We want to sell a crop spraying helicopter, unmanned and battery driven, to contractors who treat terraces and small wet fields where a tractor can't go. Plan on 200 a year. It has to carry 15 kg of liquid, fly for 12 minutes on a charge and get a full load out within that flight, over a strip about 4 m wide. Our customers' field charging kit is 44.4 V. Hovering with full tanks shouldn't draw more than 4.1 kW.

It travels on a small truck. Packed, with whatever folds folded, it must fit in 2.6 m long, 0.8 m wide and 0.7 m high. Two people lift it down, so keep it under 20 kg with batteries in and tanks empty. After that, one person should be able to move it along a farm track alone. Batteries get changed at the field edge without tools. Anyone walking up to it must be able to make the motors dead from outside, without opening anything.

It lives outdoors, in rain and in its own spray, and gets rinsed with a hose. Pilots will drop it in hard: with full tanks and a level touchdown, it should take twice its own weight on the ground without damage. If the drive quits in the air, the pilot should still be able to bring it down under control. If you can't meet something, tell me which and by how much.

**Design reasoning**

**What the load and the truck ask for**

I budget 15.5 kg for the machine with batteries, so it takes off at 30.5 kg and the rotor lifts 30.5 × 9.81 = 299 N. A 2 g landing averages 150 N on each of four feet, with some 10 % more at the rear.

1. **Rotor: 1,050 mm radius, two blades, 1,300 rpm.** The disc is 3.46 m², and ideal hover power is 299^1.5 / √(2 × 1.225 × 3.46) = 1.8 kW. Allowing for blade drag and drive losses, I expect 4.1 kW from the batteries. At 800 mm radius the same losses would give 4.1 × 1050/800 = 5.4 kW. Two blades fold back above the boom, so the large disc still fits the truck.

2. **Reduction in two stages, 10:1.** The 4 kW motor turns at 13,000 rpm. A single mesh with an 18-tooth, module 2 pinion would need a gear 360 mm across, but the tanks' inner flanks are only 100 mm from the middle. So a 20:50 toothed belt drives a countershaft, and an 18:72 gear pair drives the mast. The gear is 148 mm across and runs through windows in the side plates.
   - Hover needs about 23 N m: 84 A × 44.4 V, less some 15 % of losses, over 136 rad/s. The motor gives 4,000 W / 1,361 rad/s = 2.9 N m, or 27 N m at the mast after losses. The peak is 42 N m.
   - The acetal gear's teeth carry 27 / 0.072 = 375 N, about 17 MPa at the root. Acetal needs no oil bath; the pinion is hardened steel.
   - The mast is 15 mm 42CrMo4 tube with a 6.35 mm bore. At the peak it sees 66 MPa of shear in the plain section, and perhaps three times that at its cross holes.
   - A 66 N m roller clutch lets the rotor overrun a dead motor. A 51102 thrust bearing under the lower deck takes the lift.

3. **Blades that do not flutter.** Each is two hollowed spruce shells, 80 mm in chord, with a 5 mm brass rod in the nose. Rod and hollows bring the section's centre of mass to the pitch axis. A blade of about 0.33 kg with its centre at 0.54 m pulls 0.33 × 0.54 × 136² = 3.3 kN. Bonded aluminium root plates and an 8 mm shoulder bolt carry this. In each grip a 51100 thrust bearing takes it to an M6 screw, at 3,300 / 20.1 = 164 MPa.

4. **Pitch control.** Three servos stand round the mast and tilt a swashplate. In the hover the spinning blade tries to go flat with about 0.3 N m, or 7 N at its 42 mm arm; at full pitch it is two to three times that. A servo holds 1.2 N m / 24 mm = 50 N.

5. **Tail rotor with its own motor.** It stands 1,480 mm behind the mast, which leaves 250 mm between the two discs. At the main motor's rated torque it must push with 27 / 1.48 = 18 N, and a 450 W motor drives it directly at 5,850 rpm. A shaft or belt from the mast would keep turning in a glide, but it would have to drop to a boom that starts low in the frame. I take the simpler drive, but what happens when the batteries fail needs a remedy (see the check). A fourth servo sets tail pitch through a bellcrank.
   - The 30 mm boom climbs 10°, so the tail blades clear the ground by 227 mm.
   - Two stays end 20 mm above the boom's axis. I estimate tail frequencies of 17 and 26 Hz, on either side of the rotor's 21.7 Hz.

6. **Two tanks on the flanks.** One belly tank of 400 × 300 mm would be 125 mm deep, under a frame only 136 mm off the ground. Two tanks of about 8 litres sit beside the mast, so the balance hardly shifts fore and aft as they empty. They rest on the cross tubes, and pegs with rubber caps hold them. The rear saddle has 4 mm of freedom each way for moulding scatter.

7. **Four nozzles on folding arms.** They hang 350 and 925 mm to each side and pass 4 × 0.4 = 1.6 L/min. Each arm turns on one bolt. A disc spring and a fibre washer give about 3 N m of friction, against an estimated 0.9 N m from wind and manoeuvres.

8. **Slim legs, tied at the foot.** A 16 mm leg alone would bend. A 4 mm rod from each foot to the frame turns the load into push and pull: with the leg taken as hinged at its top, 150 N at the foot gives 150 × 193 / 31.6 = 920 N in the rod and about 1,000 N in the leg. The rod's flattened eye is the weak section, at 920 / ((7.8 − 3.2) × 1.6) = 125 MPa. The eyes are flattened in line with the rod: 1.2 mm to one side, the pull could add 920 × 1.2 / 3.3 = 330 MPa of bending. Clamps and feet are 18.4 mm wide at the eyes, so that the rod still clears the 16 mm leg, but as drawn only by about 0.1 mm; the seats must become wider to keep the two from rubbing. Two 88 mm wheels at the front carry the machine when someone lifts the tail. Their axles stand 120 mm ahead of the skids: at 20 mm, the skids' front ends would clear the ground by only about 10 mm with the band at 0.7 m, and now it is about 45 mm. A wheel carries some 54 N; at three times that, its bracket's arm sees about 15 MPa, a third of what sintered PA12 bears. A band half way along the boom stops the hand from sliding.

9. **Power and wiring.** Two 22.2 V, 20 Ah packs in series give 44.4 V and 888 Wh. One lies in the nose and one low in the frame, to balance the tail.
   - Main, tail and board circuits have separate fuses of 125, 15 and 10 A. The board makes 12 V for the pump.
   - A locking toggle behind the right tank works the solid-state main switch.
   - A backup supply keeps servos and flight controller alive.
   - Flight controller, receiver and power board sit in a gasketed box with a grommet for each lead. Foam plugs hold the tail's motor and servo leads apart inside the boom.
   - Hoses run from the tank sumps through a strainer, pump and manifold to the nozzles.

**Making 200 a year**

- Side plates, trays, root plates: laser-cut aluminium sheet, the trays then bent. Bends stay simple and parallel.
- Decks, clamps, lugs, rings: milled 6061 or 7075, with most cross holes drilled in jigs.
- Gear hub, tail hub, canopy posts, bushes, tail housing: turned.
- Boom, stays, legs, skids, arms: aluminium tube cut square; the fittings carry the angles.
- Pinion and gear: hobbed. The pinion is case-hardened and its bore ground last.
- Main blades: routed spruce, with no mould to pay for. Tail blades: moulded glass-filled nylon, gated at the root so that the fibres run along the span.
- Canopy: two vacuum-formed ASA halves. Tanks: rotationally moulded HDPE.
- Wheel brackets, hangers, rails, avionics box, tail fairing: sintered PA12.
- Bought: motors, servos, batteries, electronics except the power board, pump, nozzles, bearings, ball links.

**Assembly and service**

1. Build the gear train on the right side plate, then add servo tower and mast.
2. Add swashplate, trays and avionics box. Close the left plate; ream and dowel the decks once the shafts turn freely.
3. Fit cross tubes, legs, skids and wheels, then head, boom and tail.
4. Close the avionics box. Fit tanks, arms and hoses, then batteries, canopy and blades.
5. To change the belt, slacken the motor, unscrew the countershaft's upper bridge, spring the side plates off its dowels and lift it away; mast and head stay in place.

**Check against the brief**

- 15 kg of liquid: the tanks hold it, at about 8 litres each; lifting it for a whole flight is to be tested, because of the weight below.
- Load out within the flight: met on nozzle ratings, 15 / 1.6 = 9.4 min.
- 12 minutes: to be tested. At full-tank power it would take 820 of 888 Wh, or 940 Wh at the higher weight below; but the draw falls as the tanks empty. Lithium packs should keep about a fifth of their charge, which leaves 710 Wh, so the mean draw must stay under 3.55 kW; otherwise the machine needs larger packs or still less weight.
- 4 m strip: to be tested. The outer nozzles are 1.85 m apart, so the spray must spread about 1.1 m beyond each; the flying height that does this has to be found, or the arms made longer.
- 44.4 V: met with both packs in series. Each pack alone is 22.2 V, so every machine must come with a series lead for the charging kit, which isn't among the parts yet.
- 4.1 kW: probably missed. Piece by piece, the aluminium build comes to about 18.2 kg with wiring, not 15.5. Hover could then need up to 4.1 × (33.2/30.5)^1.5 = 4.7 kW, and nearly all of the motor's rated torque. Frame and tubes must lose weight first.
- Under 20 kg: likely, with 1.8 kg to spare at that estimate, but the reserve pack and tip weights come on top; to be weighed with them in.
- Packed size: met, at 2.31 m long, about 0.70 m wide over the hose loops and 0.61 m high, if the blades are set to flat pitch before folding.
- 2 g landing: to be tested by dropping; 125 MPa, and some 20 % more at the rear and at the higher weight, against about 190 MPa yield at the rod's eye.
- Drive failure: partly missed. If the main drive fails, the rotor overruns and all controls work; the landing itself is to be tested, as such light blades store little energy. Their tips need weights, set on the pitch axis so that the blades still don't flutter, and sized against the added pull. If the batteries fail, the tail motor stops and yaw control is lost. A 44.4 V reserve pack for the tail alone, which the toggle also cuts, must keep it turning. A minute at 450 W takes only 7.5 Wh, but the pack must give 450 / 44.4 = 10 A, so it has to be larger than that, at some cost in weight.
- Moved by one person: some 70 N of lift at the band with empty tanks, but from only 270 mm up. With the band raised to 0.7 m the skids' front ends clear the ground by about 45 mm; to be tried on a farm track.
- Tool-free battery change: met, with thumb screws on canopy and sleds.
- Motors dead from outside: missed while the rotor turns, met once it stands still. The toggle lies under the disc, so a turning rotor must first be stopped from the transmitter. A second radio stop, set out at the edge of the landing place, must open the toggle's circuit, but only once the machine has landed, as in flight it would take the tail too; how it senses the landing has to be worked out. Anyone can then stop the motors, and must let the rotor run down before going near.
- Rain and spray: to be tested. The gear is open beside the tanks and needs rinsing. Both speed controllers, the servo regulator and the main switch lie outside the gasketed box and aren't specified as sealed; they and their plugs must be potted or covered. The suction hoses hang within 50 mm of the ground and can catch stubble, and so tip the machine at take-off; the tank outlets must point level, to keep them high. The hoses' shorter way round the rear cross tube has to be worked out.

**Open points**

The model that follows has none of these changes yet.
- Holding up release: radio stop, tail reserve, tip weights, hose outlets, lighter frame, sealed controllers, regulator and main switch, series charging lead, wider seats for the leg rods.

design.py (build123d, millimetres) builds the pieces and their assembly, and ends with product, the parts list, where each made piece names the folder of its shop programs. Part 1 of 4:

FILE: design.py
"""Unmanned crop spraying helicopter: battery drive, two-blade rotor, two flank tanks, four nozzles.

The mast stands on x = y = 0. The nose points to -x, the machine's right side is +y.
"""

import math
from collections import defaultdict
from functools import cache

from build123d import *


X, Y, Z = Vector(1, 0, 0), Vector(0, 1, 0), Vector(0, 0, 1)
SIDES = (1, -1)  # right, left
PITCH = {2.5: 0.45, 3: 0.5, 4: 0.7, 5: 0.8, 6: 1.0, 8: 1.25}  # ISO coarse threads
LEAD_IN = 0.4  # chamfer at the mouth of a fit
N7, DRIVE_FIT = 0.01, 0.05  # a pressed bearing's and a drawn cup's seat are so much under size
GLUE_GAP = 0.3  # on the diameter of a tube in a printed socket or on a spigot, filled with epoxy
TUBE_PLAY = 0.15  # on the diameter of a drawn tube in a bored ring
BOND_GAP = 0.04  # on the diameter of a machined seat with retaining compound
FLAT = 0.5  # depth of a flat for a set screw or a spanner


def polar(r, angle):
    return r * math.cos(math.radians(angle)), r * math.sin(math.radians(angle))


def circle_of(r, count, first=0):
    return [polar(r, first + k * 360 / count) for k in range(count)]


# Main rotor. It turns clockwise, seen from above
ROTOR_R, ROTOR_Z, ROTOR_AZIMUTH = 1050, 575, -65
ROTOR_RPM, TAIL_RPM = 1300, 5850
BLADE_PITCH = 5  # the middle of -3 to 13
CONING = 2  # a flying blade's bend, built into the root
BLADE_BOLT_R, CHORD, BLADE_THICK = 110, 80, 10.4
BLADE_BOLT_D, BLADE_BUSH_D, BLADE_BUSH_L, FORK_HALF = 8, 12, 22.4, 15.2  # ISO 7379 shoulder screw 8 x 30
ROOT_T, ROOT_W, ROOT_L, ROOT_PLATE_T = 16, 44, 90, 1.5
# A rod in the nose and channels behind it put the blade section's centre of mass on the pitch axis, against flutter
NOSE_WEIGHT_D, NOSE_WEIGHT_X, NOSE_WEIGHT_Y, BLADE_SEAM = 5, (205, 905), 14, 0.1
CHANNEL_X, CHANNEL_W, CHANNEL_PITCH, CHANNEL_DEPTHS = (220, 895), 10, 12, (3.8, 3.7, 2.8, 1.6)
HUB_HALF, HUB_W, HUB_FOOT, HUB_BOLT_Z = 25, 32, 520, 547
SPINDLE_D, SPINDLE_HALF, DAMPER_SEAT = 10, 77, 8
GRIP_X, GRIP_END, GRIP_D, GRIP_WEB, FORK_X = 27, 125, 34, 4, 84
GRIP_FLAT, GRIP_ARM_SCREWS = 16, (42, 54)
GRIP_SPACER_L, THRUST_X, THRUST_SEAT_T = 21.5, 65, 3
PITCH_ARM_R = 42

# Swashplate and servos
SWASH_Z, OUTER_RING_DROP = 500, 11
SWASH_R, PITCH_BALL_R, DRIVER_BALL_R = 50, 34, 30
BALL_W, BALL_D, ROD_END_L, SHORT_LINK, LEVER_T = 10, 8, 17, 28, 5.8  # bought ball links
SERVO_AZIMUTHS, SERVO_FLANGE_R, SERVO_Z, HORN_L = (-30, 90, 210), 36, 417.5, 24
SERVO_HOLES = [(x, y) for x in (14, -34) for y in (5, -5)]  # standard servo, 48 x 10, from its output
HORN_FACE, HORN_T = 14, 5  # above the servo's mounting face
SERVO_LEAD, LEAD_SLOT, LEAD_SKEW = Vector(12, 0, -18), 5, 58  # the lead leaves the end face under the output
GUIDE_X, GUIDE_TOP, GUIDE_W, GUIDE_T, GUIDE_FOOT = 66, 538, 22, 2.5, 22
GUIDE_WAIST, GUIDE_TIP, GUIDE_GAP, GUIDE_EYE = 40, 12, 6.2, 10
GUIDE_SLOT, GUIDE_SCREWS = (458, 512), [(81, 5.5), (81, -5.5)]

# Transmission, 10 : 1
MAST_D, MAST_BORE, MAST_Z = 15, 6.35, (288, 560)
MAST_TOP_D = 14.96  # above the collar, where the swashplate's ball slides
MODULE, PINION_TEETH, GEAR_TEETH, GEAR_W, BACKLASH = 2, 18, 72, 25, 0.2  # the backlash outlasts the warm acetal's growth
MOTOR_TEETH, PULLEY_TEETH, BELT_PITCH, BELT_W, BELT_CENTRES = 20, 50, 5, 20, 73.6
GROOVE_R, GROOVE_DEPTH, GROOVE_FLARE, TOOTH_TIP_R = 1.6, 2.16, 6, 0.48  # HTD 5M pulley groove
COUNTER_D, COUNTER_X = 12, -MODULE * (PINION_TEETH + GEAR_TEETH) / 2
MOTOR_X = COUNTER_X - BELT_CENTRES
LOWER_DECK_Z, UPPER_DECK_Z, GEAR_Z, BELT_Z = (295, 311), (385, 397), 323, 360
LOWER_DECK_SCREWS, UPPER_DECK_SCREWS, MOTOR_MOUNT_SCREWS = (-108, 16), (-42, 16, 60), (-24, 24)
LOWER_DECK_DOWELS, UPPER_DECK_DOWELS, BRIDGE_DOWELS = (-100, 8), (-50, 24), (COUNTER_X - 10, COUNTER_X + 10)
DOWEL_D, DOWEL_L, DECK_RELIEF = 3, 8, 3
MOTOR_MOUNT_T, MOTOR_SCREWS = 10, circle_of(15, 4, 45)  # motor face: 4 x M4 on a 30 circle
GEAR_SCREWS = circle_of(25.5, 6)
TOWER_BASE_T, TOWER_TOP_Z, TOWER_COLUMNS = 10, (448, 459), circle_of(27, 3, 30)

FRAME_HALF, PLATE_T, TRAY_T = 45, 2, 1.5
FRAME_OUT = FRAME_HALF + PLATE_T
TRAYS = {"Short tray": (-300, 387, 100), "Long tray": (137, 240, 150)}  # middle x, top z, length
TRAY_FLANGE, TRAY_NUT_DROP, TRAY_NUT_INSET, CLINCH_D = 14, 9, 12, 4.2
PACK, PACK_PAD, PACK_SOCKET_Z, STRAP_X, STRAP_W = (195, 76, 76), (190, 70, 1.5), 64, (-45, 45), 20
BAYS = {"nose": (-375, 280), "floor": (-70, 184)}  # a pack's middle x, its sled's top z
SLED_T, SLED_HALF, SLED_PLAY, SLED_LIP, SLED_BAR = 3, 43.2, 0.3, 14, 9
RAIL_HALF, RAIL_T, RAIL_Z, RAIL_SCREWS = 98, 4.7, (-6, 10), [(x, 5) for x in (-80, 0, 80)]
SLED_SCREW = (-RAIL_HALF - SLED_BAR / 2, SLED_LIP / 2)
SPACER_D = 8
FRAME_SPACERS = [(-455, 270), (-295, 270), (-125, 270), (50, 150), (298, 256), (300, 336)]  # the first two lie under the nose rails
FUSE_BLOCK, MAIN_SWITCH, FOOT_SCREWS = (60, 28, 22), (60, 32, 22), [(-35.5, 0), (35.5, 0)]
POWER_UNITS, TOGGLE = {"Fuse block": (-292, 346), "Main switch": (-292, 310)}, (297.5, 300)  # x, z on the right plate
BOX, BOX_AT, BOX_WALL, BOX_RIM, BOX_DRAFT = (104, 90.5, 105), Pos(142, 0, 307), 1.6, 2.4, 1  # the avionics box
BOX_SCREWS, LID_SCREWS = [(-26, 85), (26, 85)], [(x, y) for x in (-44, 44) for y in (-52, 52)]
LID_T, LID_HALF, GASKET_T, GASKET_FITTED = 2, 57, 3, 2
HEAT_PLATE, HEAT_PAD, HEAT_X = (60, 44, 1.5), (36, 26, 3), -8
BOARD, BOARD_HOLES, BOARD_LIFT, STANDOFF_L = (90, 70, 1.6), [(x, y) for x in (-40, 40) for y in (-30, 30)], 5.5, 40
BOOM_CLAMP_SCREWS = (-15, -1)  # from the boom's axis
CLAMP_SCREWS = [(-10, 21), (10, 21)]  # from a cross tube's axis

# Landing gear
CROSS_D, CROSS_Z, CROSS_WALL = 20, 152, 1.5
FRONT_X, CRADLE_X, REAR_X = -180, -74, 155
FRONT_HALF, CROSS_HALF = 185, 286
SKID_D, SKID_Y, SKID_Z, SKID_X = 22, 265, 14, (-345, 297)
LEG_D, LEG_WALL, LEG_TOP_Y = 16, 1.5, 72
LEG_START, LEG_STOP = 31, 21  # the shoulders that a leg stands between, from the axes of cross tube and skid
LEG_SPIGOT = (LEG_D - 2 * LEG_WALL - GLUE_GAP, 28, 8)  # diameter, length, bore
LUG_D, LUG_W, LUG_L, LUG_BOLT = 26, 24, 30, 10
LEG = Vector(0, SKID_Y - LEG_TOP_Y, SKID_Z - CROSS_Z)
LEG_WAY = LEG.normalized()
BRACE_D, BRACE_FOOT = 4, 17  # a thin tie rod; it ends so far up the leg
BRACE_FLAT, BRACE_TIP, BRACE_HOLE = (12, 7.8, 1.6), 5, 3.2  # its hammered ends: length, width, thickness
BRACE_SEAT = (LEG_D + BRACE_D - BRACE_FLAT[2]) / 2  # its eyes seat so far from the leg's axis, and the rod in line with them clears the leg
WHEEL_D, WHEEL_W, WHEEL_X, WHEEL_Z, SPOKES, TYRE_CORD = 88, 12, -465, 45, 6, 5

# Tail
BOOM_D, BOOM_CLIMB, TAIL_X, TAIL_Z = 30, 10, 1480, 407
BOOM_U, BOOM_CLAMPS_U, BAND_U, COLLAR_U = (-1320, -124), (-1305, -1230), -787, -371  # along the boom, from the tail shaft
STAY_D, STAY_END_W, STAY_INSET, COLLAR_HALF, COLLAR_EAR = 12, 16, 12, 23, 28
STAY_RISE = 20  # the stays end above the boom: the tail swings at 17 Hz sideways and 26 Hz up and down, clear of the rotor's 21.7
BOOM_WIRES, WIRE_SPACERS_U = [(6.5, 4.8), (-6.5, 4.4)], (-200, -570, -940, -1310)  # height and hole for motor and servo leads
GUARD_D, GUARD_X, GUARD_TOP, GUARD_KNEE, GUARD_BEND, GUARD_R, GUARD_LEG = 10, 1520, 405, 273, 26, 40, 128
AERIAL_X = 838
TAIL_R, TAIL_HUB_Y, TAIL_AZIMUTH, TAIL_PITCH = 180, 82, 30, 5
TAIL_BOLT_R, TAIL_CHORD, TAIL_ROOT_T, TAIL_ROOT_W, TAIL_PLATE_T = 39, 36, 7, 18, 1.5
TAIL_LAG = [-95, 87]  # a blade swings so far on its bolt, until it meets its grip
TAIL_BOLT_D, TAIL_BUSH_D, TAIL_BUSH_L, TAIL_FORK_HALF = 4, 7, 9.6, 8.1  # shoulder screw 4 x 16
TAIL_BALL = (15, 16)  # on a tail grip: along the blade, toward the trailing edge
SPINE_Y, PITCH_RING_Y = (-3, 5), 44
TAIL_SERVO_U, TAIL_HORN_L, CRANK, CRANK_ARM = -85, 13, Vector(-22, 38, -21), 17
CRANK_SCREWS = [(CRANK.X + u, CRANK.Z - 4) for u in (-6, 6)]
STUD_BALL_D, STUD_SEAT, STUD_L, STUD_BUSH_D = 5, 12.5, 5.5, 7  # the pitch ring's ball stud
TAIL_MOTOR_SCREWS = circle_of(15, 4, 45)  # motor face: 4 x M3 on a 30 circle
FAIRING_SCREWS = {1: [(-106, 14), (-36, 14)], -1: [(-106, -15), (-42, -20)]}
BOOM_PIN_U = -139

# Spray gear
TANK_Y, TANK_WALL, TANK_PEG_Z, TANK_DIMPLE_Y = 180, 2, 212, 69
TANK_GROOVE = (7, 2.5, 238)  # half its width, its depth, the z of its ends
SADDLE_D, SADDLE_FLOAT = 21, 4  # the front saddle locates the tank, the rear one is longer by this each way
PEG_D, BUFFER_D, BUFFER_T, BUFFER_SQUEEZE = 10, 16, 5, 1  # rubber caps take up the moulding's scatter
KEEPER = Vector(84, 160, 333.5)  # the tip of the peg that holds the tank's rear down
NECK_X, NECK_D, SPIGOT_D, NECK_TOP, SUMP_X, SUMP_D, SUMP_FOOT = -116, 45, 39, 345, 5, 20, 119
HINGE_X, HINGE_Y, ARM_Z, ARM_D, ARM_TIP_D = 180, 268, 186, 20, 16
PUMP, PUMP_SCREWS = Vector(230, 0, 240), [(x, y) for x in (-58, -26) for y in (-27, 27)]
ARM_Y, ARM_TIP_Y, NOZZLE_Y, NOZZLE_DROP = (280, 810), (810, 942), (350, 925), 18
NOZZLE_AFT = (27, 0)  # of the arm

# Canopy rows: x, keel z, top z, half width, shoulder z, the cabin's half width
CANOPY = [
    (-652, 299, 311, 6, 305, 5),
    (-649, 286, 324, 18, 307, 16),
    (-640, 272, 338, 32, 311, 28),
    (-620, 263, 350, 48, 320, 39),
    (-580, 258, 366, 68, 331, 49),
    (-525, 255, 387, 85, 337, 60),
    (-440, 250, 415, 101, 335, 76),
    (-360, 240, 440, 109, 332, 88),
    (-280, 224, 464, 113, 333, 96),
    (-210, 220, 481, 114, 335, 100),
    (-100, 220, 483, 112, 337, 102),
    (40, 220, 487, 106, 339, 100),
    (190, 220, 489, 96, 341, 92),
]
CANOPY_WALL = 1.1
CANOPY_TRIM = [(-154, 200), (-154, 282, 60), (-112, 354, 40), (-10, 374, 150), (174, 371, 8), (146, 500), (260, 500), (260, 200)]
CANOPY_POSTS = [(-172, 262, 92), (66, 410, 83)]  # x, z, y of the seat's inner face
MAST_OPENING, BELLY_OPENING = (-64, 57), (-215, 54)  # front x, half width
SCOOP = (-345, 289, 92, 50, 85)  # middle x and z, length, height, y of the floor's inner face
BROW_INTAKE = [(-542, 20, 40), (-520, 48, 3.5), (-513, 42, 3.5), (-533, 17, 30)]  # seen from above

# Tank rows: x, bottom z, top z, half width
TANK = [
    (-178, 226, 264, 16),
    (-174, 205, 285, 34),
    (-162, 184, 305, 54),
    (-139, 168, 321, 70),
    (-102, 158, 327, 79),
    (-60, 150, 328, 80),
    (5, 131, 328, 80),
    (70, 141, 328, 80),
    (140, 155, 327, 79),
    (180, 165, 320, 70),
    (203, 182, 304, 54),
    (213, 204, 285, 34),
    (216, 226, 264, 16),
]

# Tail fairing rows: along the boom from the tail shaft, bottom, top, half width
FAIRING = [(-168, -22, 21, 21), (-160, -30, 23, 25), (-130, -39, 25, 28), (-65, -48, 27, 31), (0, -46, 28, 31), (32, -43, 28, 28), (47, -33, 23, 20), (52, -18, 12, 9)]
FAIRING_WALL = 1.5


# ---------------------------------------------------------------- features

FEATURES = {}  # for each finished piece: its holes, its shape before them, and its turned profile


def done(p):
    """The finished piece of builder p."""
    FEATURES[p.part] = {"holes": getattr(p, "holes", []), "blank": getattr(p, "blank", p.part), "profile": getattr(p, "profile", None)}
    return p.part


def outline(points):
    """A sketch through corners (x, y) or (x, y, radius)."""
    with BuildSketch() as sketch:
        with BuildLine():
            Polyline(*[q[:2] for q in points], close=True)
        make_face()
        for q in points:
            if len(q) > 2:
                fillet(sketch.vertices().sort_by_distance((*q[:2], 0))[0], q[2])
    return sketch.sketch


def rect(x0, y0, x1, y1, r=0):
    return [(x, y, r) if r else (x, y) for x, y in ((x0, y0), (x1, y0), (x1, y1), (x0, y1))]


def both(half):
    """An outline from its half at y > 0."""
    return half + [(q[0], -q[1], *q[2:]) for q in reversed(half) if q[1]]


def around(arm, count):
    """An outline from one of its count arms."""
    return [(*tuple(Vector(q[:2]).rotate(Axis.Z, k * 360 / count))[:2], *q[2:]) for k in range(count) for q in arm]


def slab(points, z0, z1, plane=Plane.XY, mode=Mode.ADD):
    extrude(plane.offset(z0) * outline(points), z1 - z0, dir=plane.z_dir, mode=mode)


def pocket(points, z0, z1, plane=Plane.XY):
    slab(points, z0, z1, plane, Mode.SUBTRACT)


def boss(start, way, d, length, mode=Mode.ADD):
    with Locations(Plane(origin=start, z_dir=way)):
        Cylinder(d / 2, length, align=(Align.CENTER, Align.CENTER, Align.MIN), mode=mode)


def recess(start, way, d, length):
    boss(start, way, d, length, Mode.SUBTRACT)


def revolved(profile, plane=Plane.XY, mode=Mode.ADD):
    """Revolves (radius, z) points about the plane's normal."""
    revolve(plane.location * (Plane.XZ * outline(profile)), Axis(plane.origin, plane.z_dir), mode=mode)


def turned(p, profile):
    p.profile = profile
    revolved(profile)


def holes(p, kind, spots, way, d, depth, profile, **more):
    if not hasattr(p, "holes"):
        p.holes, p.blank = [], p.part
    tool = revolve(Plane.XZ * outline([(0, 0), *profile]), Axis.Z, mode=Mode.PRIVATE)
    with Locations([Plane(origin=spot, z_dir=way) for spot in spots]):
        add(tool, mode=Mode.SUBTRACT)
    p.holes += [{"kind": kind, "at": Vector(spot), "way": Vector(way).normalized(), "d": d, "depth": depth, **more} for spot in spots]


def drill(p, spots, way, d, depth):
    holes(p, "drill", spots, way, d, depth, [(d / 2, 0), (d / 2, depth), (0, depth + 0.3 * d)])


def ream(p, spots, way, d, depth):
    """An H7 hole right through, with a lead-in."""
    holes(p, "ream", spots, way, d, depth, [(d / 2 + LEAD_IN, 0), (d / 2, LEAD_IN), (d / 2, depth), (0, depth)])


def dowel_hole(p, spots, way, depth):
    """Blind, and reamed under size."""
    r, deep = DOWEL_D / 2 - 0.01, depth + 1.5
    holes(p, "ream", spots, way, 2 * r, depth, [(r + LEAD_IN, 0), (r, LEAD_IN), (r, deep), (0, deep + 0.6 * r)])


def seat(p, spots, way, d, depth):
    """A bored H7 seat with a flat floor and a lead-in."""
    holes(p, "seat", spots, way, d, depth, [(d / 2 + LEAD_IN, 0), (d / 2, LEAD_IN), (d / 2, depth), (0, depth)])


def counterbore(p, spots, way, d, depth):
    holes(p, "flat", spots, way, d, depth, [(d / 2, 0), (d / 2, depth), (0, depth)])


def tap(p, spots, way, m, depth, through=False):
    core, deep = (m - PITCH[m]) / 2, depth + 3 * PITCH[m]
    foot = [(0, depth)] if through else [(core, depth), (core, deep), (0, deep + 0.6 * core)]
    holes(p, "tap", spots, way, m, depth, [(m / 2, 0), (m / 2, depth), *foot], through=through)


def at_z(points, z):
    return [(x, y, z) for x, y in points]


def smooth(rows, count):
    """count rows at even steps, on curves that pass through the given ones and never overshoot them."""
    steps = [math.hypot(b[0] - a[0], 2 * max(abs(v - u) for u, v in zip(a[1:], b[1:]))) for a, b in zip(rows, rows[1:])]
    rates = [[(v - u) / h for u, v in zip(a, b)] for a, b, h in zip(rows, rows[1:], steps)]
    slopes = [rates[0], *([2 * p * q / (p + q) if p * q > 0 else 0 for p, q in zip(a, b)] for a, b in zip(rates, rates[1:])), rates[-1]]
    out = []
    for i in range(count):
        s, k = i * sum(steps) / (count - 1), 0
        while k < len(steps) - 1 and s > steps[k]:
            s, k = s - steps[k], k + 1
        t, h = s / steps[k], steps[k]
        ends = zip(rows[k], rows[k + 1], slopes[k], slopes[k + 1])
        out.append([(1 + 2 * t) * (1 - t) ** 2 * a + t * (1 - t) ** 2 * h * p + t * t * (3 - 2 * t) * b + t * t * (t - 1) * h * q for a, b, p, q in ends])
    return out


def skin(rows, section, count, wall=0):
    """A smooth solid along x through rows (x, bottom, top, half width, ...); with a wall, the room inside it."""
    rows, wires = smooth(rows, count), []
    for k, row in enumerate(rows):
        a, b = rows[max(k - 1, 0)], rows[min(k + 1, count - 1)]
        flare = math.atan2((b[2] - a[2] - b[1] + a[1]) / 4 + (b[3] - a[3]) / 2, b[0] - a[0])
        wires.append(section(row[0] + wall * math.sin(flare), *row[1:], wall * math.cos(flare)))
    return Solid.make_loft(wires)


def full_section(x, z0, z1, half, inset, power=2.8):
    """A closed section, between an ellipse and a rectangle."""
    full = lambda v: math.copysign(abs(v) ** (2 / power), v)
    turns = [t - 9 * math.sin(math.radians(4 * t)) for t in range(45, 405, 15)]
    points = [Vector(x, (half - inset) * full(c), (z0 + z1) / 2 + ((z1 - z0) / 2 - inset) * full(s)) for c, s in (polar(1, t) for t in turns)]
    return Wire([Edge.make_spline(points, periodic=True, parameters=list(range(len(points) + 1)))])


# ---------------------------------------------------------------- canopy, tanks, fairing, blades

SIDE_VIEW = Plane.XZ  # sketches in x and z; its offsets count toward -y
CANOPY_SEAM = 0.15  # the bond line between the halves
CANOPY_SKIRT = 2.5  # the forming tool runs on so far past the middle seam


def canopy_section(x, keel, top, half, shoulder, cabin, inset):
    """The right half: a round chin up to the shoulder, a narrower cabin above it."""
    chin, rise = shoulder - keel, top - shoulder
    line = [(0, keel), (0.33 * half, keel + 0.03 * chin), (0.66 * half, keel + 0.11 * chin), (0.92 * half, keel + 0.35 * chin), (half, keel + 0.68 * chin)]
    line += [(0.78 * half + 0.22 * cabin, shoulder - 0.05 * chin), (cabin, shoulder + 0.16 * rise), (0.92 * cabin, shoulder + 0.45 * rise)]
    line += [(0.82 * cabin, shoulder + 0.73 * rise), (0.63 * cabin, shoulder + 0.92 * rise), (0.32 * cabin, top - 0.02 * rise), (0, top)]
    points = [Vector(x, y, z) for y, z in line]
    if inset:
        inner = [q + X.cross(b - a).normalized() * inset for a, q, b in zip(points, points[1:], points[2:])]
        points = [Vector(x, -CANOPY_SKIRT, keel + inset - 0.1), *inner, Vector(x, -CANOPY_SKIRT, top - inset + 0.1)]
    return Wire([Edge.make_spline(points, parameters=list(range(len(points)))), Edge.make_line(points[-1], points[0])])


def canopy_dents(inset):
    """The air scoop and the grommets' seats; inset is 0 for the outer face and the wall for the inner."""
    x, z, length, height, floor = SCOOP
    dents = [(x, z, floor, length, height, 12)] + [(x, z, y, 22, 22, 10.5) for x, z, y in CANOPY_POSTS]
    grow, deep = inset * math.tan(math.radians(22.5)), 28
    ring = lambda x, z, y, w, h, r, more: (SIDE_VIEW.offset(-y) * outline(rect(x - w / 2 - more, z - h / 2 - more, x + w / 2 + more, z + h / 2 + more, r + more))).wire()
    return [Solid.make_loft([ring(x, z, y + CANOPY_WALL - inset + out, w, h, r, grow + out) for out in (0, deep)], True) for x, z, y, w, h, r in dents]


@cache
def canopy_form(inset=0):
    with BuildPart() as p:
        add(skin(CANOPY, canopy_section, 40, inset))
        add(canopy_dents(inset), mode=Mode.SUBTRACT)
        fillet(p.faces().sort_by(SortBy.AREA)[-1].inner_wires().edges(), 4.5 - inset)
    return p.part


CANOPY_VENTS = [rect(SCOOP[0] + k * 18 - 5, SCOOP[1] - 15, SCOOP[0] + k * 18 + 5, SCOOP[1] + 20, 4.9) for k in range(-2, 3)]
CANOPY_VENTS += [[(-335, 389, 2.7), (-172, 397, 2.7), (-172, 403, 2.7), (-335, 395, 2.7)]]
MAST_OPENING_LINE = rect(MAST_OPENING[0], -MAST_OPENING[1], 300, MAST_OPENING[1], 30)
BELLY_OPENING_LINE = rect(BELLY_OPENING[0], -BELLY_OPENING[1], 300, BELLY_OPENING[1], 12)


@cache
def make_canopy_right():
    with BuildPart() as p:
        add(canopy_form())
        add(canopy_form(CANOPY_WALL), mode=Mode.SUBTRACT)
        for line in (CANOPY_TRIM, *CANOPY_VENTS):
            pocket(line, -150, 10, SIDE_VIEW)
        pocket(MAST_OPENING_LINE, 440, 520)
        pocket(both(BROW_INTAKE), 360, 420)
        pocket(BELLY_OPENING_LINE, 200, 250)
        pocket(rect(-700, 200, 200, 500), -CANOPY_SEAM / 2, 5, SIDE_VIEW)
        for x, z, y in CANOPY_POSTS:
            recess((x, y - 2, z), Y, 10, 6)
    return done(p)


@cache
def make_canopy_left():
    with BuildPart() as p:
        mirror(make_canopy_right(), Plane.XZ)
    return done(p)


def tank_groove(wall):
    """It stiffens the wall from dimple to dimple, over the top."""
    half, depth, foot = TANK_GROOVE
    row = min(smooth(TANK, 200), key=lambda row: abs(row[0] - CRADLE_X))
    steps = [(-2 * half, -depth), (-half / 2, depth), (half / 2, depth), (2 * half, -depth)]
    floor = Solid.make_loft([full_section(CRADLE_X + x, *row[1:], inset + 1.1 * wall) for x, inset in steps], True)
    return Solid.make_box(3.6 * half, 200, 100, Plane((CRADLE_X - 1.8 * half, -100, foot - wall))) - floor


@cache
def tank_form(wall=0):
    """The tank as it leaves the mould."""
    with BuildPart() as p:
        add(skin(TANK, full_section, 36, wall))
        boss((NECK_X, 0, NECK_TOP - wall), -Z, SPIGOT_D - 2 * wall, 50)
        boss((SUMP_X, 0, SUMP_FOOT + wall), Z, SUMP_D - 2 * wall, 35)
        d, z = SADDLE_D + 2 * wall, CROSS_Z - (SADDLE_D - CROSS_D) / 2
        recess((CRADLE_X, -100, z), Y, d, 200)
        pocket(rect(REAR_X - SADDLE_FLOAT - d / 2, z - d, REAR_X + SADDLE_FLOAT + d / 2, z + d / 2, d / 2), -100, 100, SIDE_VIEW)
        for side in SIDES:
            revolved([(0, -wall), (8 + 0.8 * wall, -wall), (12 + wall, 16), (0, 16)], Plane((CRADLE_X, side * TANK_DIMPLE_Y, TANK_PEG_Z), z_dir=Y * side), Mode.SUBTRACT)
        for on_middle, r in ((False, 5 - wall), (True, 2.5 + wall)):  # the rims of saddles and dimples, then the feet of neck and sump
            rims = p.faces().sort_by(SortBy.AREA)[-1].inner_wires()
            fillet([e for rim in rims for e in rim.edges() if (min(abs(rim.bounding_box().center().X - x) for x in (NECK_X, SUMP_X)) < 1) == on_middle], r)
        add(tank_groove(wall), mode=Mode.SUBTRACT)
    return p.part


@cache
def make_tank():
    with BuildPart() as p:
        add(tank_form())
        add(tank_form(TANK_WALL), mode=Mode.SUBTRACT)
        counterbore(p, [(NECK_X, 0, NECK_TOP)], -Z, 33, TANK_WALL + 1)
        counterbore(p, [(SUMP_X, 0, SUMP_FOOT)], Z, 12, TANK_WALL + 1)
    return done(p)


# The tail's own frame: x along the boom from the tail shaft, y along that shaft
TAIL = Pos(TAIL_X, 0, TAIL_Z) * Rot(0, -BOOM_CLIMB, 0)
GUARD_SEAT = (TAIL.inverse() * Pos(GUARD_X, 0, GUARD_TOP)).position
PLUMB = (-Z).rotate(Axis.Y, BOOM_CLIMB)


def fairing_half(side):
    middle, face = skin(FAIRING, full_section, 24, FAIRING_WALL / 2), SPINE_Y[side > 0]
    with BuildPart() as p:
        add(skin(FAIRING, full_section, 24))
        add(skin(FAIRING, full_section, 24, FAIRING_WALL), mode=Mode.SUBTRACT)
        recess((FAIRING[0][0] - 1, 0, 0), X, BOOM_D + 1, 8)
        recess(GUARD_SEAT + PLUMB * 10, PLUMB, GUARD_D + 2, 40)
        for u, w in FAIRING_SCREWS[side]:
            add(Solid.make_cylinder(5, 40, Plane((u, face, w), z_dir=Y * side)) & middle)
            recess((u, face + side * 5.5, w), Y * side, 7, 40)
            recess((u, face, w), Y * side, 3.4, 10)
        if side > 0:
            pocket([(-100, -30, 10), (22, -30, 10), (22, 4, 10), (-60, 4, 10), (-72, 10, 10), (-100, 10, 10)], -50, -14, SIDE_VIEW)  # for the pitch linkage
            recess((0, 10, 0), Y, 26, 40)
        else:
            recess((0, -10, 0), -Y, 49, 40)  # the motor's bell looks through
        pocket(rect(-200, -80, 80, 60), *sorted((0, side * 60)), SIDE_VIEW)
    return done(p)


@cache
def make_fairing_right():
    return fairing_half(1)


@cache
def make_fairing_left():
    return fairing_half(-1)


def aerofoil(x, nose, chord, thick, z=0):
    """A symmetric NACA section with a blunt trailing edge; its nose lies at y = -nose."""
    half = lambda t: 5 * thick * (0.2969 * t**0.5 - 0.126 * t - 0.3516 * t**2 + 0.2843 * t**3 - 0.1036 * t**4) + 0.5 * t
    stations = [(k / 8) ** 2 for k in range(9)]
    points = [Vector(x, t * chord - nose, z + way * half(t)) for way, run in ((1, stations[::-1]), (-1, stations[1:])) for t in run]
    return Wire([Edge.make_spline(points, parameters=list(range(len(points)))), Edge.make_line(points[-1], points[0])])


def blade(rows, root, width, thick):
    """Lofts rows (x, nose, chord, thickness); the root gets two flats and a round end about the origin of its plane."""
    add(Solid.make_loft([aerofoil(*row) for row in rows], True))
    for side in SIDES:
        pocket(rect(-40, -40, rows[2][0] - 1, 80), *sorted((side * thick / 2, side * 30)), root)
    r = width / 2
    pocket([(-r - 10, -r - 5), (3, -r - 5), (3, -r - 1), (-r, -r - 1, r), (-r, r, r - 1), (rows[1][0], r, 20), (rows[2][0], rows[2][2] - rows[2][1] + 3), (-r - 10, 80)], -30, 30)


ROOT_LINE = both([(2 - ROOT_W / 2, ROOT_W / 2 - 3, ROOT_W / 2 - 3.5), (ROOT_L, ROOT_W / 2 - 3, 12)])
ROOT_CORE = ROOT_T - 2 * ROOT_PLATE_T
BLADE_L, BLADE_NECK = ROTOR_R - BLADE_BOLT_R, 200
ROOT_PLANE = Plane(Pos(0, 0, BLADE_NECK * math.tan(math.radians(CONING))) * Rot(0, CONING, 0))
BLADE = [(x, 21, 58, 36, ROOT_PLANE.from_local_coords((x, 0)).Z) for x in (-25, ROOT_L + 2)]
BLADE += [(BLADE_NECK, 21, CHORD, BLADE_THICK), (BLADE_L - 30, 21, CHORD, BLADE_THICK), (BLADE_L, 8, 64, 6)]
SEAM_LINE = [tuple(ROOT_PLANE.from_local_coords((-50, 0)))[::2], (BLADE_NECK, 0), (BLADE_L + 20, 0)]


def blade_shell(side):
    """Half a blade, from its bolt along x."""
    seam = [(x, z + side * BLADE_SEAM / 2) for x, z in SEAM_LINE]
    d, (x0, x1) = NOSE_WEIGHT_D + BLADE_SEAM, NOSE_WEIGHT_X
    with BuildPart() as p:
        blade(BLADE, ROOT_PLANE, ROOT_W, ROOT_CORE)
        pocket(seam + [(seam[-1][0], -side * 30), (seam[0][0], -side * 30)], -CHORD, CHORD, SIDE_VIEW)
        for k, depth in enumerate(CHANNEL_DEPTHS):
            with BuildSketch():
                SlotCenterPoint((sum(CHANNEL_X) / 2, k * CHANNEL_PITCH), (CHANNEL_X[1], k * CHANNEL_PITCH), CHANNEL_W)
            extrude(amount=depth, both=True, mode=Mode.SUBTRACT)
        with BuildSketch(SIDE_VIEW.offset(NOSE_WEIGHT_Y)):
            SlotCenterPoint(((x0 + x1) / 2, 0), (x1, 0), d)
            split(bisect_by=Plane.XZ, keep=Keep.TOP if side > 0 else Keep.BOTTOM)
        revolve(axis=Axis((0, -NOSE_WEIGHT_Y, 0), X), mode=Mode.SUBTRACT)
        drill(p, [(0, 0, 20)], -Z, BLADE_BUSH_D + 0.5, 25)  # the bush is bonded in square to the flats
    return done(p)


@cache
def make_main_blade_upper():
    return blade_shell(1)


@cache
def make_main_blade_lower():
    return blade_shell(-1)


TAIL_BLADE_L, TAIL_CORE = TAIL_R - TAIL_BOLT_R, TAIL_ROOT_T - 2 * TAIL_PLATE_T
TAIL_BLADE = [(-11, 9, 24, 13), (14, 9, 24, 13), (40, 9, TAIL_CHORD, 3.6), (TAIL_BLADE_L - 12, 9, TAIL_CHORD, 2.2), (TAIL_BLADE_L, 6, 31, 1.8)]


@cache
def make_tail_blade():
    with BuildPart() as p:
        blade(TAIL_BLADE, Plane.XY, TAIL_ROOT_W, TAIL_CORE)
        drill(p, [(0, 0, TAIL_CORE / 2)], -Z, TAIL_BUSH_D + 0.1, TAIL_CORE)
    return done(p)


# ---------------------------------------------------------------- frame

CROSS_X = (FRONT_X, CRADLE_X, REAR_X)
PINCH_SIDE = {FRONT_X: -X, CRADLE_X: X, REAR_X: X}  # where the heads of the tube clamps' screws lie
PLATE_HOLES = {  # x, z of the M4 screws through a side plate
    "lower deck": [(x, sum(LOWER_DECK_Z) / 2) for x in LOWER_DECK_SCREWS],
    "upper deck": [(x, sum(UPPER_DECK_Z) / 2) for x in UPPER_DECK_SCREWS],
    "bridge": [(COUNTER_X, sum(UPPER_DECK_Z) / 2)],
    "spacers": FRAME_SPACERS[:-1],
    "stay": FRAME_SPACERS[-1:],
    "tube clamps": [(x + a, CROSS_Z + b) for x in CROSS_X for a, b in CLAMP_SCREWS],
    "boom clamps": [tuple((TAIL * Pos(u, 0, w)).position)[::2] for u in BOOM_CLAMPS_U for w in BOOM_CLAMP_SCREWS],
    "posts": [post[:2] for post in CANOPY_POSTS] + [(CRADLE_X, TANK_PEG_Z), (KEEPER.X, KEEPER.Z)],
}
SMALL_HOLES = {  # x, z of the M3 screws
    **{name: [(x + end * (length / 2 - TRAY_NUT_INSET), z - TRAY_NUT_DROP) for end in SIDES] for name, (x, z, length) in TRAYS.items()},
    **{name: [(x + a, z) for a, b in FOOT_SCREWS] for name, (x, z) in POWER_UNITS.items()},
    "rails": [(x + a, z + b) for x, z in BAYS.values() for a, b in RAIL_SCREWS],
    "box": [(BOX_AT.position.X + a, BOX_AT.position.Z + b) for a, b in BOX_SCREWS],
}
DOWELS = {  # they keep the bearings of mast and countershaft in line
    "Lower deck": [(x, sum(LOWER_DECK_Z) / 2) for x in LOWER_DECK_DOWELS],
    "Upper deck": [(x, sum(UPPER_DECK_Z) / 2) for x in UPPER_DECK_DOWELS],
    "Countershaft bridge": [(x, sum(UPPER_DECK_Z) / 2) for x in BRIDGE_DOWELS],
}
SLED_SCREWS = [(x + SLED_SCREW[0], z + SLED_SCREW[1]) for x, z in BAYS.values()]
MOTOR_SLOTS = [(MOTOR_X + x, UPPER_DECK_Z[1] - MOTOR_MOUNT_T / 2) for x in MOTOR_MOUNT_SCREWS]
TIE_BRIDGES = [(80, 380, 0), (205, 324, 90), (186, 284, 35)]  # x, z, the way of the wire
PLATE_LINE = [(-200, 136, 10), (176, 136, 20), (290, 168, 20), (311, 205, 20), (311, 346, 10), (198, 346, 10), (194, 397, 8), (84, 397, 6), (76, 419, 8)]
PLATE_LINE += [(56, 419, 8), (48, 397, 6), (-205, 397, 10), (-217, 387, 10), (-354, 387, 8), (-385, 332, 30)]
PLATE_LINE += [(-486, 297, 8), (-486, 273, 8), (-468, 262, 8), (-225, 256, 20), (-200, 228, 20)]
PLATE_WINDOWS = [
    [(-448, 294, 2), (-335, 294, 6), (-335, 368, 6), (-350, 368, 6), (-377, 320, 20)],
    rect(-320, 294, -264, 368, 6),
    rect(-249, 280, -198, 372, 8),
    rect(-186, 280, -122, 376, 8),
    rect(-110, 317, -76, 376, 8),
    rect(-64, 317, 68, 376, 5),
    rect(100, 318, 178, 376, 8),
    rect(-160, 196, -90, 260, 8),
    rect(-58, 196, 50, 289, 10),
    rect(66, 250, 172, 300, 8),
    rect(66, 190, 172, 222, 8),
    [(216, 284, 8), (190, 264, 6), (190, 246, 6), (284, 236, 8), (284, 326, 8), (216, 326, 8)],
    rect(-190, 202, -171, 250, 6),
    rect(-110, 270, -70, 289, 6),
    rect(-152, 147, -102, 172, 8),
    rect(-46, 147, 34, 172, 8),
    rect(66, 147, 128, 176, 8),
    [(212, 162, 8), (256, 174, 8), (250, 222, 8), (206, 222, 8)],
]


@cache
def make_side_plate():
    with BuildPart() as p:
        with BuildSketch():
            add(outline(PLATE_LINE))
            for window in PLATE_WINDOWS:
                add(outline(window), mode=Mode.SUBTRACT)
            with Locations([spot for spots in PLATE_HOLES.values() for spot in spots] + SLED_SCREWS):
                Circle(4.5 / 2, mode=Mode.SUBTRACT)
            with Locations([spot for spots in SMALL_HOLES.values() for spot in spots]):
                Circle(3.4 / 2, mode=Mode.SUBTRACT)
            with Locations(TOGGLE):
                Circle(6.4 / 2, mode=Mode.SUBTRACT)
            with Locations([(x, CROSS_Z) for x in CROSS_X]):
                Circle(CROSS_D / 2 + 0.5, mode=Mode.SUBTRACT)
            with Locations([tuple((TAIL * Pos(u, 0, BOOM_PINCH_W)).position)[::2] for u in BOOM_CLAMPS_U]):
                Circle(5, mode=Mode.SUBTRACT)  # for the key of the boom's pinch screws
            with Locations([Pos(x, z) * Rot(0, 0, turn) * Pos(0, 5 * side) for x, z, turn in TIE_BRIDGES for side in SIDES]):
                SlotOverall(6, 3, mode=Mode.SUBTRACT)
            with Locations(MOTOR_SLOTS):
                SlotOverall(10, 4.5, mode=Mode.SUBTRACT)  # sliding the motor sets the belt's tension
        extrude(amount=PLATE_T, dir=Z)
        ream(p, at_z([spot for spots in DOWELS.values() for spot in spots], PLATE_T), -Z, DOWEL_D + 0.02, PLATE_T)
    return done(p)


TRAY_CUTS = {  # bolts and windows
    "Short tray": (BOARD_HOLES, [rect(-32, -24, 32, 24, 8)]),
    "Long tray": ([(PUMP.X - TRAYS["Long tray"][0] + x, y) for x, y in PUMP_SCREWS], [rect(-4, -34, 25, 34, 6), rect(40, -18, 62, 18, 6)]),
}


def tray(name):
    """A channel between the side plates, with two clinch nuts in each flange."""
    half, (bolts, windows), t = TRAYS[name][2] / 2, TRAY_CUTS[name], TRAY_T
    flange = [(FRAME_HALF, 0, 2 * t), (FRAME_HALF, -TRAY_FLANGE), (FRAME_HALF - t, -TRAY_FLANGE), (FRAME_HALF - t, -t, t)]
    with BuildPart() as p:
        slab(flange + [(-q[0], *q[1:]) for q in reversed(flange)], -half, half, Plane.YZ)
        for window in windows:
            pocket(window, -t, 0)
        with Locations(bolts):
            Hole(3.4 / 2)
        for end in SIDES:
            recess((end * (half - TRAY_NUT_INSET), -FRAME_HALF, -TRAY_NUT_DROP), Y, CLINCH_D, 2 * FRAME_HALF)
    return done(p)


@cache
def make_long_tray():
    """Carries the pump, the tail controller and the servo regulator"""
    return tray("Long tray")


@cache
def make_short_tray():
    """Carries the speed controller"""
    return tray("Short tray")


@cache
def make_pack_rail():
    """As it lies on the right plate, about the pack's middle and the sled's top"""
    top, bottom = SLED_PLAY, -SLED_T - SLED_PLAY
    mouth = [(RAIL_HALF - 6, top), (RAIL_HALF, top + 2), (RAIL_HALF, bottom - 1), (RAIL_HALF - 6, bottom)]
    with BuildPart() as p:
        slab(rect(-RAIL_HALF, FRAME_HALF - RAIL_T, RAIL_HALF, FRAME_HALF), *RAIL_Z)
        pocket([(x, z + SLED_PLAY) for x, z in mouth + [(-x, z) for x, z in reversed(mouth)]], -SLED_HALF - SLED_PLAY, 0, SIDE_VIEW)
        for x, z in RAIL_SCREWS:
            recess((x, FRAME_HALF, z), -Y, 4, RAIL_T)
    return done(p)


@cache
def make_pack_sled():
    """The pack stays strapped to it between two lips. The front lip stops on the rails and takes the thumb screw"""
    front, y = -RAIL_HALF - SLED_BAR, PACK[1] / 2
    with BuildPart() as p:
        slab(both([(front - 27, 28, 10), (front, SLED_HALF, 4), (RAIL_HALF - 4, SLED_HALF), (RAIL_HALF + 3, SLED_HALF - 2)]), -SLED_T, 0)
        slab(rect(front, SLED_PLAY - FRAME_HALF, -RAIL_HALF, FRAME_HALF - SLED_PLAY), -SLED_T, SLED_LIP)
        pocket(rect(front - 5, -32, -RAIL_HALF - 3, 32, 3), 0, SLED_LIP)
        slab(rect(RAIL_HALF, -32, RAIL_HALF + 3, 32), 0, SLED_LIP)
        pocket(rect(front - 20, -22, front, 22, 8), -SLED_T, 0)  # for two fingers
        for x0, x1 in ((-88, -60), (-30, 30), (60, 88)):
            pocket(rect(x0, -26, x1, 26, 8), -SLED_T, 0)
        for x in STRAP_X:
            for side in SIDES:
                pocket(rect(x - STRAP_W / 2 - 0.3, side * y, x + STRAP_W / 2 + 0.3, side * (y + 2)), -SLED_T, 0)
        recess((SLED_SCREW[0], SLED_PLAY - FRAME_HALF, SLED_SCREW[1]), Y, 5, 8)
    return done(p)


LEAD_GROMMETS = {"Small lead grommet": (2.8, 6.4), "Large lead grommet": (4.2, 8)}  # bore, and the hole in the wall
LIP_SQUEEZE = 0.3  # a sixth of a lip


def entry(out, across, z, size):
    half = BOX[out == Y] / 2 - (BOX[2] - z) * math.tan(math.radians(BOX_DRAFT))
    return out * half + (X if out == Y else Y) * across + Z * z, out, size


ENTRIES = {  # where each lead goes through the avionics box's wall, the way out, and its grommet
    **{name: entry(-X, y, 96.5, "Large") for name, y in (("Right servo", 30), ("Rear servo", -11), ("Left servo", -23))},
    "Main throttle": entry(-X, -34, 95, "Small"),
    **{name: entry(X, y, z, "Small") for name, y, z in (("Tail throttle", 33, 77), ("Status lamp", 0, 77), ("Pump", 8, 34))},
    **{name: entry(X, y, z, "Large") for name, y, z in (("Servo supply", -33, 77), ("Backup supply", -14, 77), ("Regulator supply", -8, 34))},
    **{name: entry(X, y, 64, "Large") for name, y in (("Satellite aerial", 27), ("Tail servo", -27))},
    "Board supply": entry(Y, -27, 39, "Large"),
}


def box_line(inset, half_width=BOX[1] / 2):
    return rect(inset - BOX[0] / 2, inset - half_width, BOX[0] / 2 - inset, half_width - inset, 5 - inset)


def drafted(line, top, bottom):
    """A solid that narrows downward."""
    return extrude(Plane.XY.offset(top) * outline(line), top - bottom, dir=-Z, taper=BOX_DRAFT, mode=Mode.PRIVATE)


def heat_line(inset):
    x, y = HEAT_PLATE[0] / 2 - inset, HEAT_PLATE[1] / 2 - inset
    return rect(HEAT_X - x, -y, HEAT_X + x, y, 3)


@cache
def make_avionics_box():
    """Keeps rain and spray off the board, the flight controller and the receiver"""
    top = BOX[2]
    with BuildPart() as p:
        slab(box_line(-BOX_RIM, LID_HALF - BOX_RIM), top - 2, top)
        for inset, mode in ((0, Mode.ADD), (BOX_WALL, Mode.SUBTRACT)):
            tub = drafted(box_line(inset), top, inset).solid()
            add(tub.fillet(2.6 - inset, tub.edges().group_by(Axis.Z)[0]), mode=mode)
        fillet(p.faces().filter_by(Plane.XY).sort_by(Axis.Z)[-2].inner_wires().edges(), BOX_WALL)  # under the rim
        for spot in at_z(LID_SCREWS, top):
            revolved([(0, 0), (3.8, 0), (3.6, -6.2), (0, -6.2)], Plane(spot))
            recess(spot, -Z, 4, 5)
        pocket(heat_line(5), 0, BOX_WALL)
        for spot in at_z(BOARD_HOLES, 0):
            revolved([(0, 0), (4.7, 0), (4.6, 3.4), (3.3, 3.6), (3.2, BOARD_LIFT), (0, BOARD_LIFT)], Plane(spot))
            recess(spot, Z, 6.2, 2)
            recess(spot, Z, 3.4, BOARD_LIFT)
        for side in SIDES:
            recess((side * 45, 0, 0), Z, 2.5, BOX_WALL)  # drain, and the barometer's breath
        for side in SIDES:
            drill(p, [(x, side * FRAME_HALF, z) for x, z in BOX_SCREWS], Y * -side, 3.4, 3)
        for spot, out, size in ENTRIES.values():
            drill(p, [spot + out / 2], -out, LEAD_GROMMETS[f"{size} lead grommet"][1], 3)
    return done(p)


@cache
def make_avionics_lid():
    """About the box's rim. Its four feet set the gasket's squeeze"""
    with BuildPart() as p:
        slab(box_line(-BOX_RIM - 2, LID_HALF - BOX_RIM), -3, GASKET_FITTED + LID_T)
        pocket(box_line(-BOX_RIM - 0.4, LID_HALF - BOX_RIM), -3, GASKET_FITTED)
        for spot in at_z(LID_SCREWS, 0):
            boss(spot, Z, 7, GASKET_FITTED)
            recess(spot, Z, 3.4, GASKET_FITTED + LID_T)
    return done(p)


@cache
def make_lid_gasket():
    """Drawn free"""
    with BuildPart() as p:
        slab(box_line(-BOX_RIM), 0, GASKET_T)
        pocket(box_line(BOX_WALL), 0, GASKET_T)
    return done(p)


@cache
def make_heat_plate():
    """Shuts the window in the box's floor, and takes the converter's heat out"""
    with BuildPart() as p:
        slab(heat_line(0), 0, HEAT_PLATE[2])
    return done(p)


@cache
def make_avionics_shelf():
    with BuildPart() as p:
        slab(rect(-BOARD[0] / 2, -BOARD[1] / 2, BOARD[0] / 2, BOARD[1] / 2, 3), 0, TRAY_T)
        pocket(rect(-24, -20, 6, 20, 4), 0, TRAY_T)
        pocket(rect(17, -20, 26, 20, 4), 0, TRAY_T)  # for the board's control lead
        with Locations(BOARD_HOLES):
            Hole(3.4 / 2)
    return done(p)


def pillar(d, length, spigot=()):
    """Tapped at both ends; spigot: its diameter and length."""
    tip, step = (spigot[0], [(d / 2, length - spigot[1]), (spigot[0] / 2, length - spigot[1])]) if spigot else (d, [])
    with BuildPart() as p:
        turned(p, [(0, 0), (d / 2 - 0.5, 0), (d / 2, 0.5), *step, (tip / 2, length - 0.5), (tip / 2 - 0.5, length), (0, length)])
        tap(p, [(0, 0, length)], -Z, 4, 12)
        tap(p, [(0, 0, 0)], Z, 4, 12)
    return done(p)


@cache
def make_frame_spacer():
    return pillar(SPACER_D, 2 * FRAME_HALF)


# The canopy's sides are sprung over the posts' spigots, and it hangs on them while its screws are out
GROMMET_LIP, GROMMET_NECK, POST_SPIGOT = 2.5, 6, (7, 5.5)
POST_L = [y - GROMMET_NECK + POST_SPIGOT[1] - FRAME_OUT for x, z, y in CANOPY_POSTS]
THUMB_SHOULDER = GROMMET_NECK + CANOPY_WALL + GROMMET_LIP - POST_SPIGOT[1]


@cache
def make_front_canopy_post():
    return pillar(10, POST_L[0], POST_SPIGOT)


@cache
def make_rear_canopy_post():
    return pillar(10, POST_L[1], POST_SPIGOT)


def deck_edge(screws, waist, dowels=()):
    """One side of a deck: a lug for each screw and the dowels beside it, and a waist between the lugs."""
    edge = []
    for x, (before, after) in zip(screws, zip([None, *waist], [*waist, None])):
        sides = [x - 5, x + 5] + [dowel + 3.5 * way for dowel in dowels if abs(dowel - x) < 12 for way in SIDES]
        x0, x1 = min(sides), max(sides)
        edge += [(x0 - 3, before, 6)] * bool(before) + [(x0, FRAME_HALF), (x1, FRAME_HALF)] + [(x1 + 3, after, 6)] * bool(after)
    return edge


def deck_holes(p, screws, dowels):
    for side in SIDES:
        tap(p, [(x, side * FRAME_HALF, z) for x, z in screws], Y * -side, 4, 12)
        dowel_hole(p, [(x, side * FRAME_HALF, z) for x, z in dowels], Y * -side, DOWEL_L - PLATE_T)


@cache
def make_lower_deck():
    """Carries the lower bearings of mast and countershaft, and the rotor's lift"""
    z0, z1 = LOWER_DECK_Z
    with BuildPart() as p:
        slab(both(deck_edge(LOWER_DECK_SCREWS, (19,), LOWER_DECK_DOWELS)), z0, z1)
        pocket(rect(-71, -13, -21, 13, 7), z0, z1)
        pocket(rect(-120, -50, -21, 50), z0, z0 + DECK_RELIEF)
        for side in SIDES:
            pocket(rect(-120, side * 26, 30, side * 50), z1 - DECK_RELIEF, z1)
        seat(p, [(0, 0, z1)], -Z, 32 - N7, 9)  # bearing 6002
        seat(p, [(COUNTER_X, 0, z1)], -Z, 28 - N7, 8)  # bearing 6001
        counterbore(p, [(0, 0, z1 - 9)], -Z, 25, 1)
        drill(p, [(0, 0, z1 - 10)], -Z, 17, 6)
        drill(p, [(COUNTER_X, 0, z1 - 8)], -Z, 23, 8)
        counterbore(p, [(0, 0, z0)], Z, 28.5, 2)  # thrust bearing 51102, free to centre itself
        deck_holes(p, PLATE_HOLES["lower deck"], DOWELS["Lower deck"])
    return done(p)


@cache
def make_upper_deck():
    """Carries the servo tower and the guide"""
    z0, z1 = UPPER_DECK_Z
    with BuildPart() as p:
        slab(both([(-33, 0, 30), (UPPER_DECK_DOWELS[0] - 3.5, 32, 10)] + deck_edge(UPPER_DECK_SCREWS, (33, 22), UPPER_DECK_DOWELS) + [(68, 12, 6), (GUIDE_X + GUIDE_FOOT, 12, 4)]), z0, z1)
        pocket(rect(34, -16, 62, 16, 7), z0, z1)
        for azimuth in SERVO_AZIMUTHS:
            pocket(rect(16.5, -14, 28.5, 14, 5.5), z0, z1 - 3, Plane.XY.rotated((0, 0, azimuth)))
        seat(p, [(0, 0, z0)], Z, 26, z1 - z0)
        tap(p, at_z(TOWER_COLUMNS, z0), Z, 5, z1 - z0, through=True)
        tap(p, at_z(GUIDE_SCREWS, z1), -Z, 3, 7)
        deck_holes(p, PLATE_HOLES["upper deck"], DOWELS["Upper deck"])
    return done(p)

@cache
def make_countershaft_bridge():
    """Lifts off with its bearing, so that the belt is changed with mast and head in place"""
    z0, z1 = UPPER_DECK_Z
    with BuildPart() as p:
        slab(both([(COUNTER_X - 19, 0, 40)] + deck_edge([COUNTER_X], (), BRIDGE_DOWELS) + [(COUNTER_X + 19, 0, 40)]), z0, z1)
        drill(p, [(COUNTER_X, side * 23, z0) for side in SIDES], Z, 10, z1 - z0)
        seat(p, [(COUNTER_X, 0, z0)], Z, 28 - N7, 8.3)  # bearing 6001, the floating one
        drill(p, [(COUNTER_X, 0, z0 + 8.3)], Z, 23, 3.7)
        deck_holes(p, PLATE_HOLES["bridge"], DOWELS["Countershaft bridge"])
    return done(p)


@cache
def make_motor_mount():
    with BuildPart() as p:
        slab(both([(-22, 0, 40)] + deck_edge(MOTOR_MOUNT_SCREWS, (24,)) + [(22, 0, 40)]), -MOTOR_MOUNT_T, 0)
        drill(p, [(0, 0, -MOTOR_MOUNT_T)], Z, 17, MOTOR_MOUNT_T)
        counterbore(p, at_z(MOTOR_SCREWS, -MOTOR_MOUNT_T), Z, 8, 4.5)
        drill(p, at_z(MOTOR_SCREWS, 4.5 - MOTOR_MOUNT_T), Z, 4.5, 5.5)
        for side in SIDES:
            tap(p, [(x, side * FRAME_HALF, -MOTOR_MOUNT_T / 2) for x in MOTOR_MOUNT_SCREWS], Y * -side, 4, 12)
    return done(p)


TOWER_LINE = [(x, y, 10) for x, y in circle_of(SERVO_FLANGE_R / math.cos(math.radians(30)), 6)]
SERVOS = [Rot(0, 0, a) * Plane((SERVO_FLANGE_R, 0, SERVO_Z), -Z, X).location for a in SERVO_AZIMUTHS]
COLUMN_Z = (UPPER_DECK_Z[1] + TOWER_BASE_T - 2, TOWER_TOP_Z[0] + 2)


def servo_threads(p, pair):
    for servo in SERVOS:
        tap(p, [(servo * Pos(x, y)).position for x, y in pair], -servo.z_axis.direction, 3, 7)


@cache
def make_tower_base():
    """Each servo's grommet slides in along a groove, and its lead leaves by a slot"""
    z0, z1 = UPPER_DECK_Z[1], UPPER_DECK_Z[1] + TOWER_BASE_T
    with BuildPart() as p:
        slab(TOWER_LINE, z0, z1)
        boss((0, 0, z0), -Z, 25.96, 3)
        for azimuth in SERVO_AZIMUTHS:
            for skew, floor in ((0, SERVO_Z - SERVO_LEAD.X - 0.3), (LEAD_SKEW, z0)):
                with BuildSketch(Plane((*polar(SERVO_FLANGE_R + SERVO_LEAD.Z, azimuth), floor), polar(1, azimuth - skew), Z)):
                    SlotCenterPoint((SERVO_FLANGE_R / 2, 0), (0, 0), LEAD_SLOT)
                extrude(amount=z1 - floor, mode=Mode.SUBTRACT)
        drill(p, [(0, 0, z1)], -Z, 20, TOWER_BASE_T + 3)
        seat(p, at_z(TOWER_COLUMNS, z1), -Z, 12, 2)
        drill(p, at_z(TOWER_COLUMNS, z1 - 2), -Z, 5.5, TOWER_BASE_T - 2)
        servo_threads(p, SERVO_HOLES[:2])
    return done(p)


@cache
def make_tower_top():
    z0, z1 = TOWER_TOP_Z
    with BuildPart() as p:
        slab(TOWER_LINE, z0, z1)
        seat(p, [(0, 0, z1)], -Z, 32 - N7, 9)  # bearing 6002
        drill(p, [(0, 0, z1 - 9)], -Z, 25, z1 - z0 - 9)
        drill(p, at_z(TOWER_COLUMNS, z1), -Z, 5.5, z1 - z0)
        seat(p, at_z(TOWER_COLUMNS, z0), Z, 12, 2)
        servo_threads(p, SERVO_HOLES[2:])
    return done(p)


def bush(bore, d, length, edge=0.3):
    with BuildPart() as p:
        turned(p, [(bore / 2, 0), (d / 2 - edge, 0), (d / 2, edge), (d / 2, length - edge), (d / 2 - edge, length), (bore / 2, length)])
    return done(p)


@cache
def make_tower_column():
    return bush(5.5, 11.96, COLUMN_Z[1] - COLUMN_Z[0])


# ---------------------------------------------------------------- transmission

SLEEVE_PIN_Z, PINION_PIN_Z, PULLEY_PIN_Z, CLUTCH_Z = 351, 317.5, 354.5, 318
CLUTCH_D, MAST_STEP_Z = 25, TOWER_TOP_Z[1] + 9
RELIEF_D, RELIEF_W = 24.4, 2  # the grinding wheel runs out here


@cache
def make_mast():
    with BuildPart() as p:
        boss((0, 0, MAST_Z[0]), Z, MAST_D, MAST_STEP_Z - MAST_Z[0])
        boss((0, 0, MAST_STEP_Z), Z, MAST_TOP_D, MAST_Z[1] - MAST_STEP_Z)
        rims = p.edges().filter_by(GeomType.CIRCLE).sort_by(Axis.Z)
        chamfer([rims[0], rims[-1]], LEAD_IN)
        recess((0, 0, MAST_Z[0]), Z, MAST_BORE, MAST_Z[1] - MAST_Z[0])
        tap(p, [(0, 0, MAST_Z[0])], Z, 8, 17)
        drill(p, [(0, MAST_D / 2, HUB_BOLT_Z)], -Y, 5.1, MAST_D)
        ream(p, [(0, MAST_D / 2, SLEEVE_PIN_Z)], -Y, 5, MAST_D)
    return done(p)


COUNTER_Z = (LOWER_DECK_Z[1] - 8, UPPER_DECK_Z[0] + 8)


@cache
def make_countershaft():
    with BuildPart() as p:
        boss((0, 0, COUNTER_Z[0]), Z, COUNTER_D, COUNTER_Z[1] - COUNTER_Z[0])
        chamfer(p.edges().filter_by(GeomType.CIRCLE), LEAD_IN)
        ream(p, [(0, COUNTER_D / 2, z) for z in (PINION_PIN_Z, PULLEY_PIN_Z)], -Y, 4, COUNTER_D)
    return done(p)


def involute_gear(teeth):
    """A 20 degree spur gear's section, with a tooth on +x."""
    r = MODULE * teeth / 2
    base, root, tip = r * math.cos(math.radians(20)), r - 1.25 * MODULE, r + MODULE
    involute = lambda at: math.tan(math.acos(base / at)) - math.acos(base / at)
    half = lambda at: math.degrees((math.pi * MODULE / 2 - BACKLASH) / (2 * r) + involute(r) - involute(max(at, base)))
    foot, edges = max(base, root), []
    for k in range(teeth):
        spot = lambda at, way, n=k: Vector(polar(at, n * 360 / teeth + way * half(at)))
        for way in (-1, 1):
            edges.append(Edge.make_three_point_arc(spot(foot, way), spot(r, way), spot(tip, way)))
            if foot > root:
                edges.append(Edge.make_line(spot(root, way), spot(foot, way)))
        edges += [Edge.make_line(spot(tip, -1), spot(tip, 1)), Edge.make_line(spot(root, 1), spot(root, -1, k + 1))]
    return Face(Wire(edges))


@cache
def make_pinion():
    z0, z1, tip = LOWER_DECK_Z[1], GEAR_Z + GEAR_W + 1, MODULE * (PINION_TEETH / 2 + 1)
    with BuildPart() as p:
        turned(p, [(6, z0), (8.4, z0), (8.4, z0 + 1), (11, z0 + 2), (11, GEAR_Z - 2), (12, GEAR_Z - 1), (tip, GEAR_Z - 1), (tip, z1), (6.4, z1), (6, z1 - 0.4)])
        drill(p, [(0, 11, PINION_PIN_Z)], -Y, 4.05, 22)
        extrude(Pos(0, 0, z0 - 1) * involute_gear(PINION_TEETH), z1 - z0 + 2, dir=Z, mode=Mode.INTERSECT)
    return done(p)


GEAR_WEB, GEAR_RIM_D = (GEAR_Z + 8.5, GEAR_Z + 16.5), 126


@cache
def make_main_gear():
    """Its teeth bear 17 MPa at the root at the rated torque."""
    with BuildPart() as p:
        boss((0, 0, GEAR_Z), Z, MODULE * (GEAR_TEETH + 2), GEAR_W)
        recess((0, 0, GEAR_WEB[1]), Z, GEAR_RIM_D, GEAR_W)
        recess((0, 0, GEAR_WEB[0]), -Z, GEAR_RIM_D, GEAR_W)
        with PolarLocations(47, 8):
            Hole(11)
        seat(p, [(0, 0, GEAR_WEB[1])], -Z, 42, 8)
        drill(p, at_z(GEAR_SCREWS, GEAR_WEB[1]), -Z, 4.5, 8)
        extrude(Pos(0, 0, GEAR_Z - 1) * involute_gear(GEAR_TEETH), GEAR_W + 2, dir=Z, mode=Mode.INTERSECT)
    return done(p)
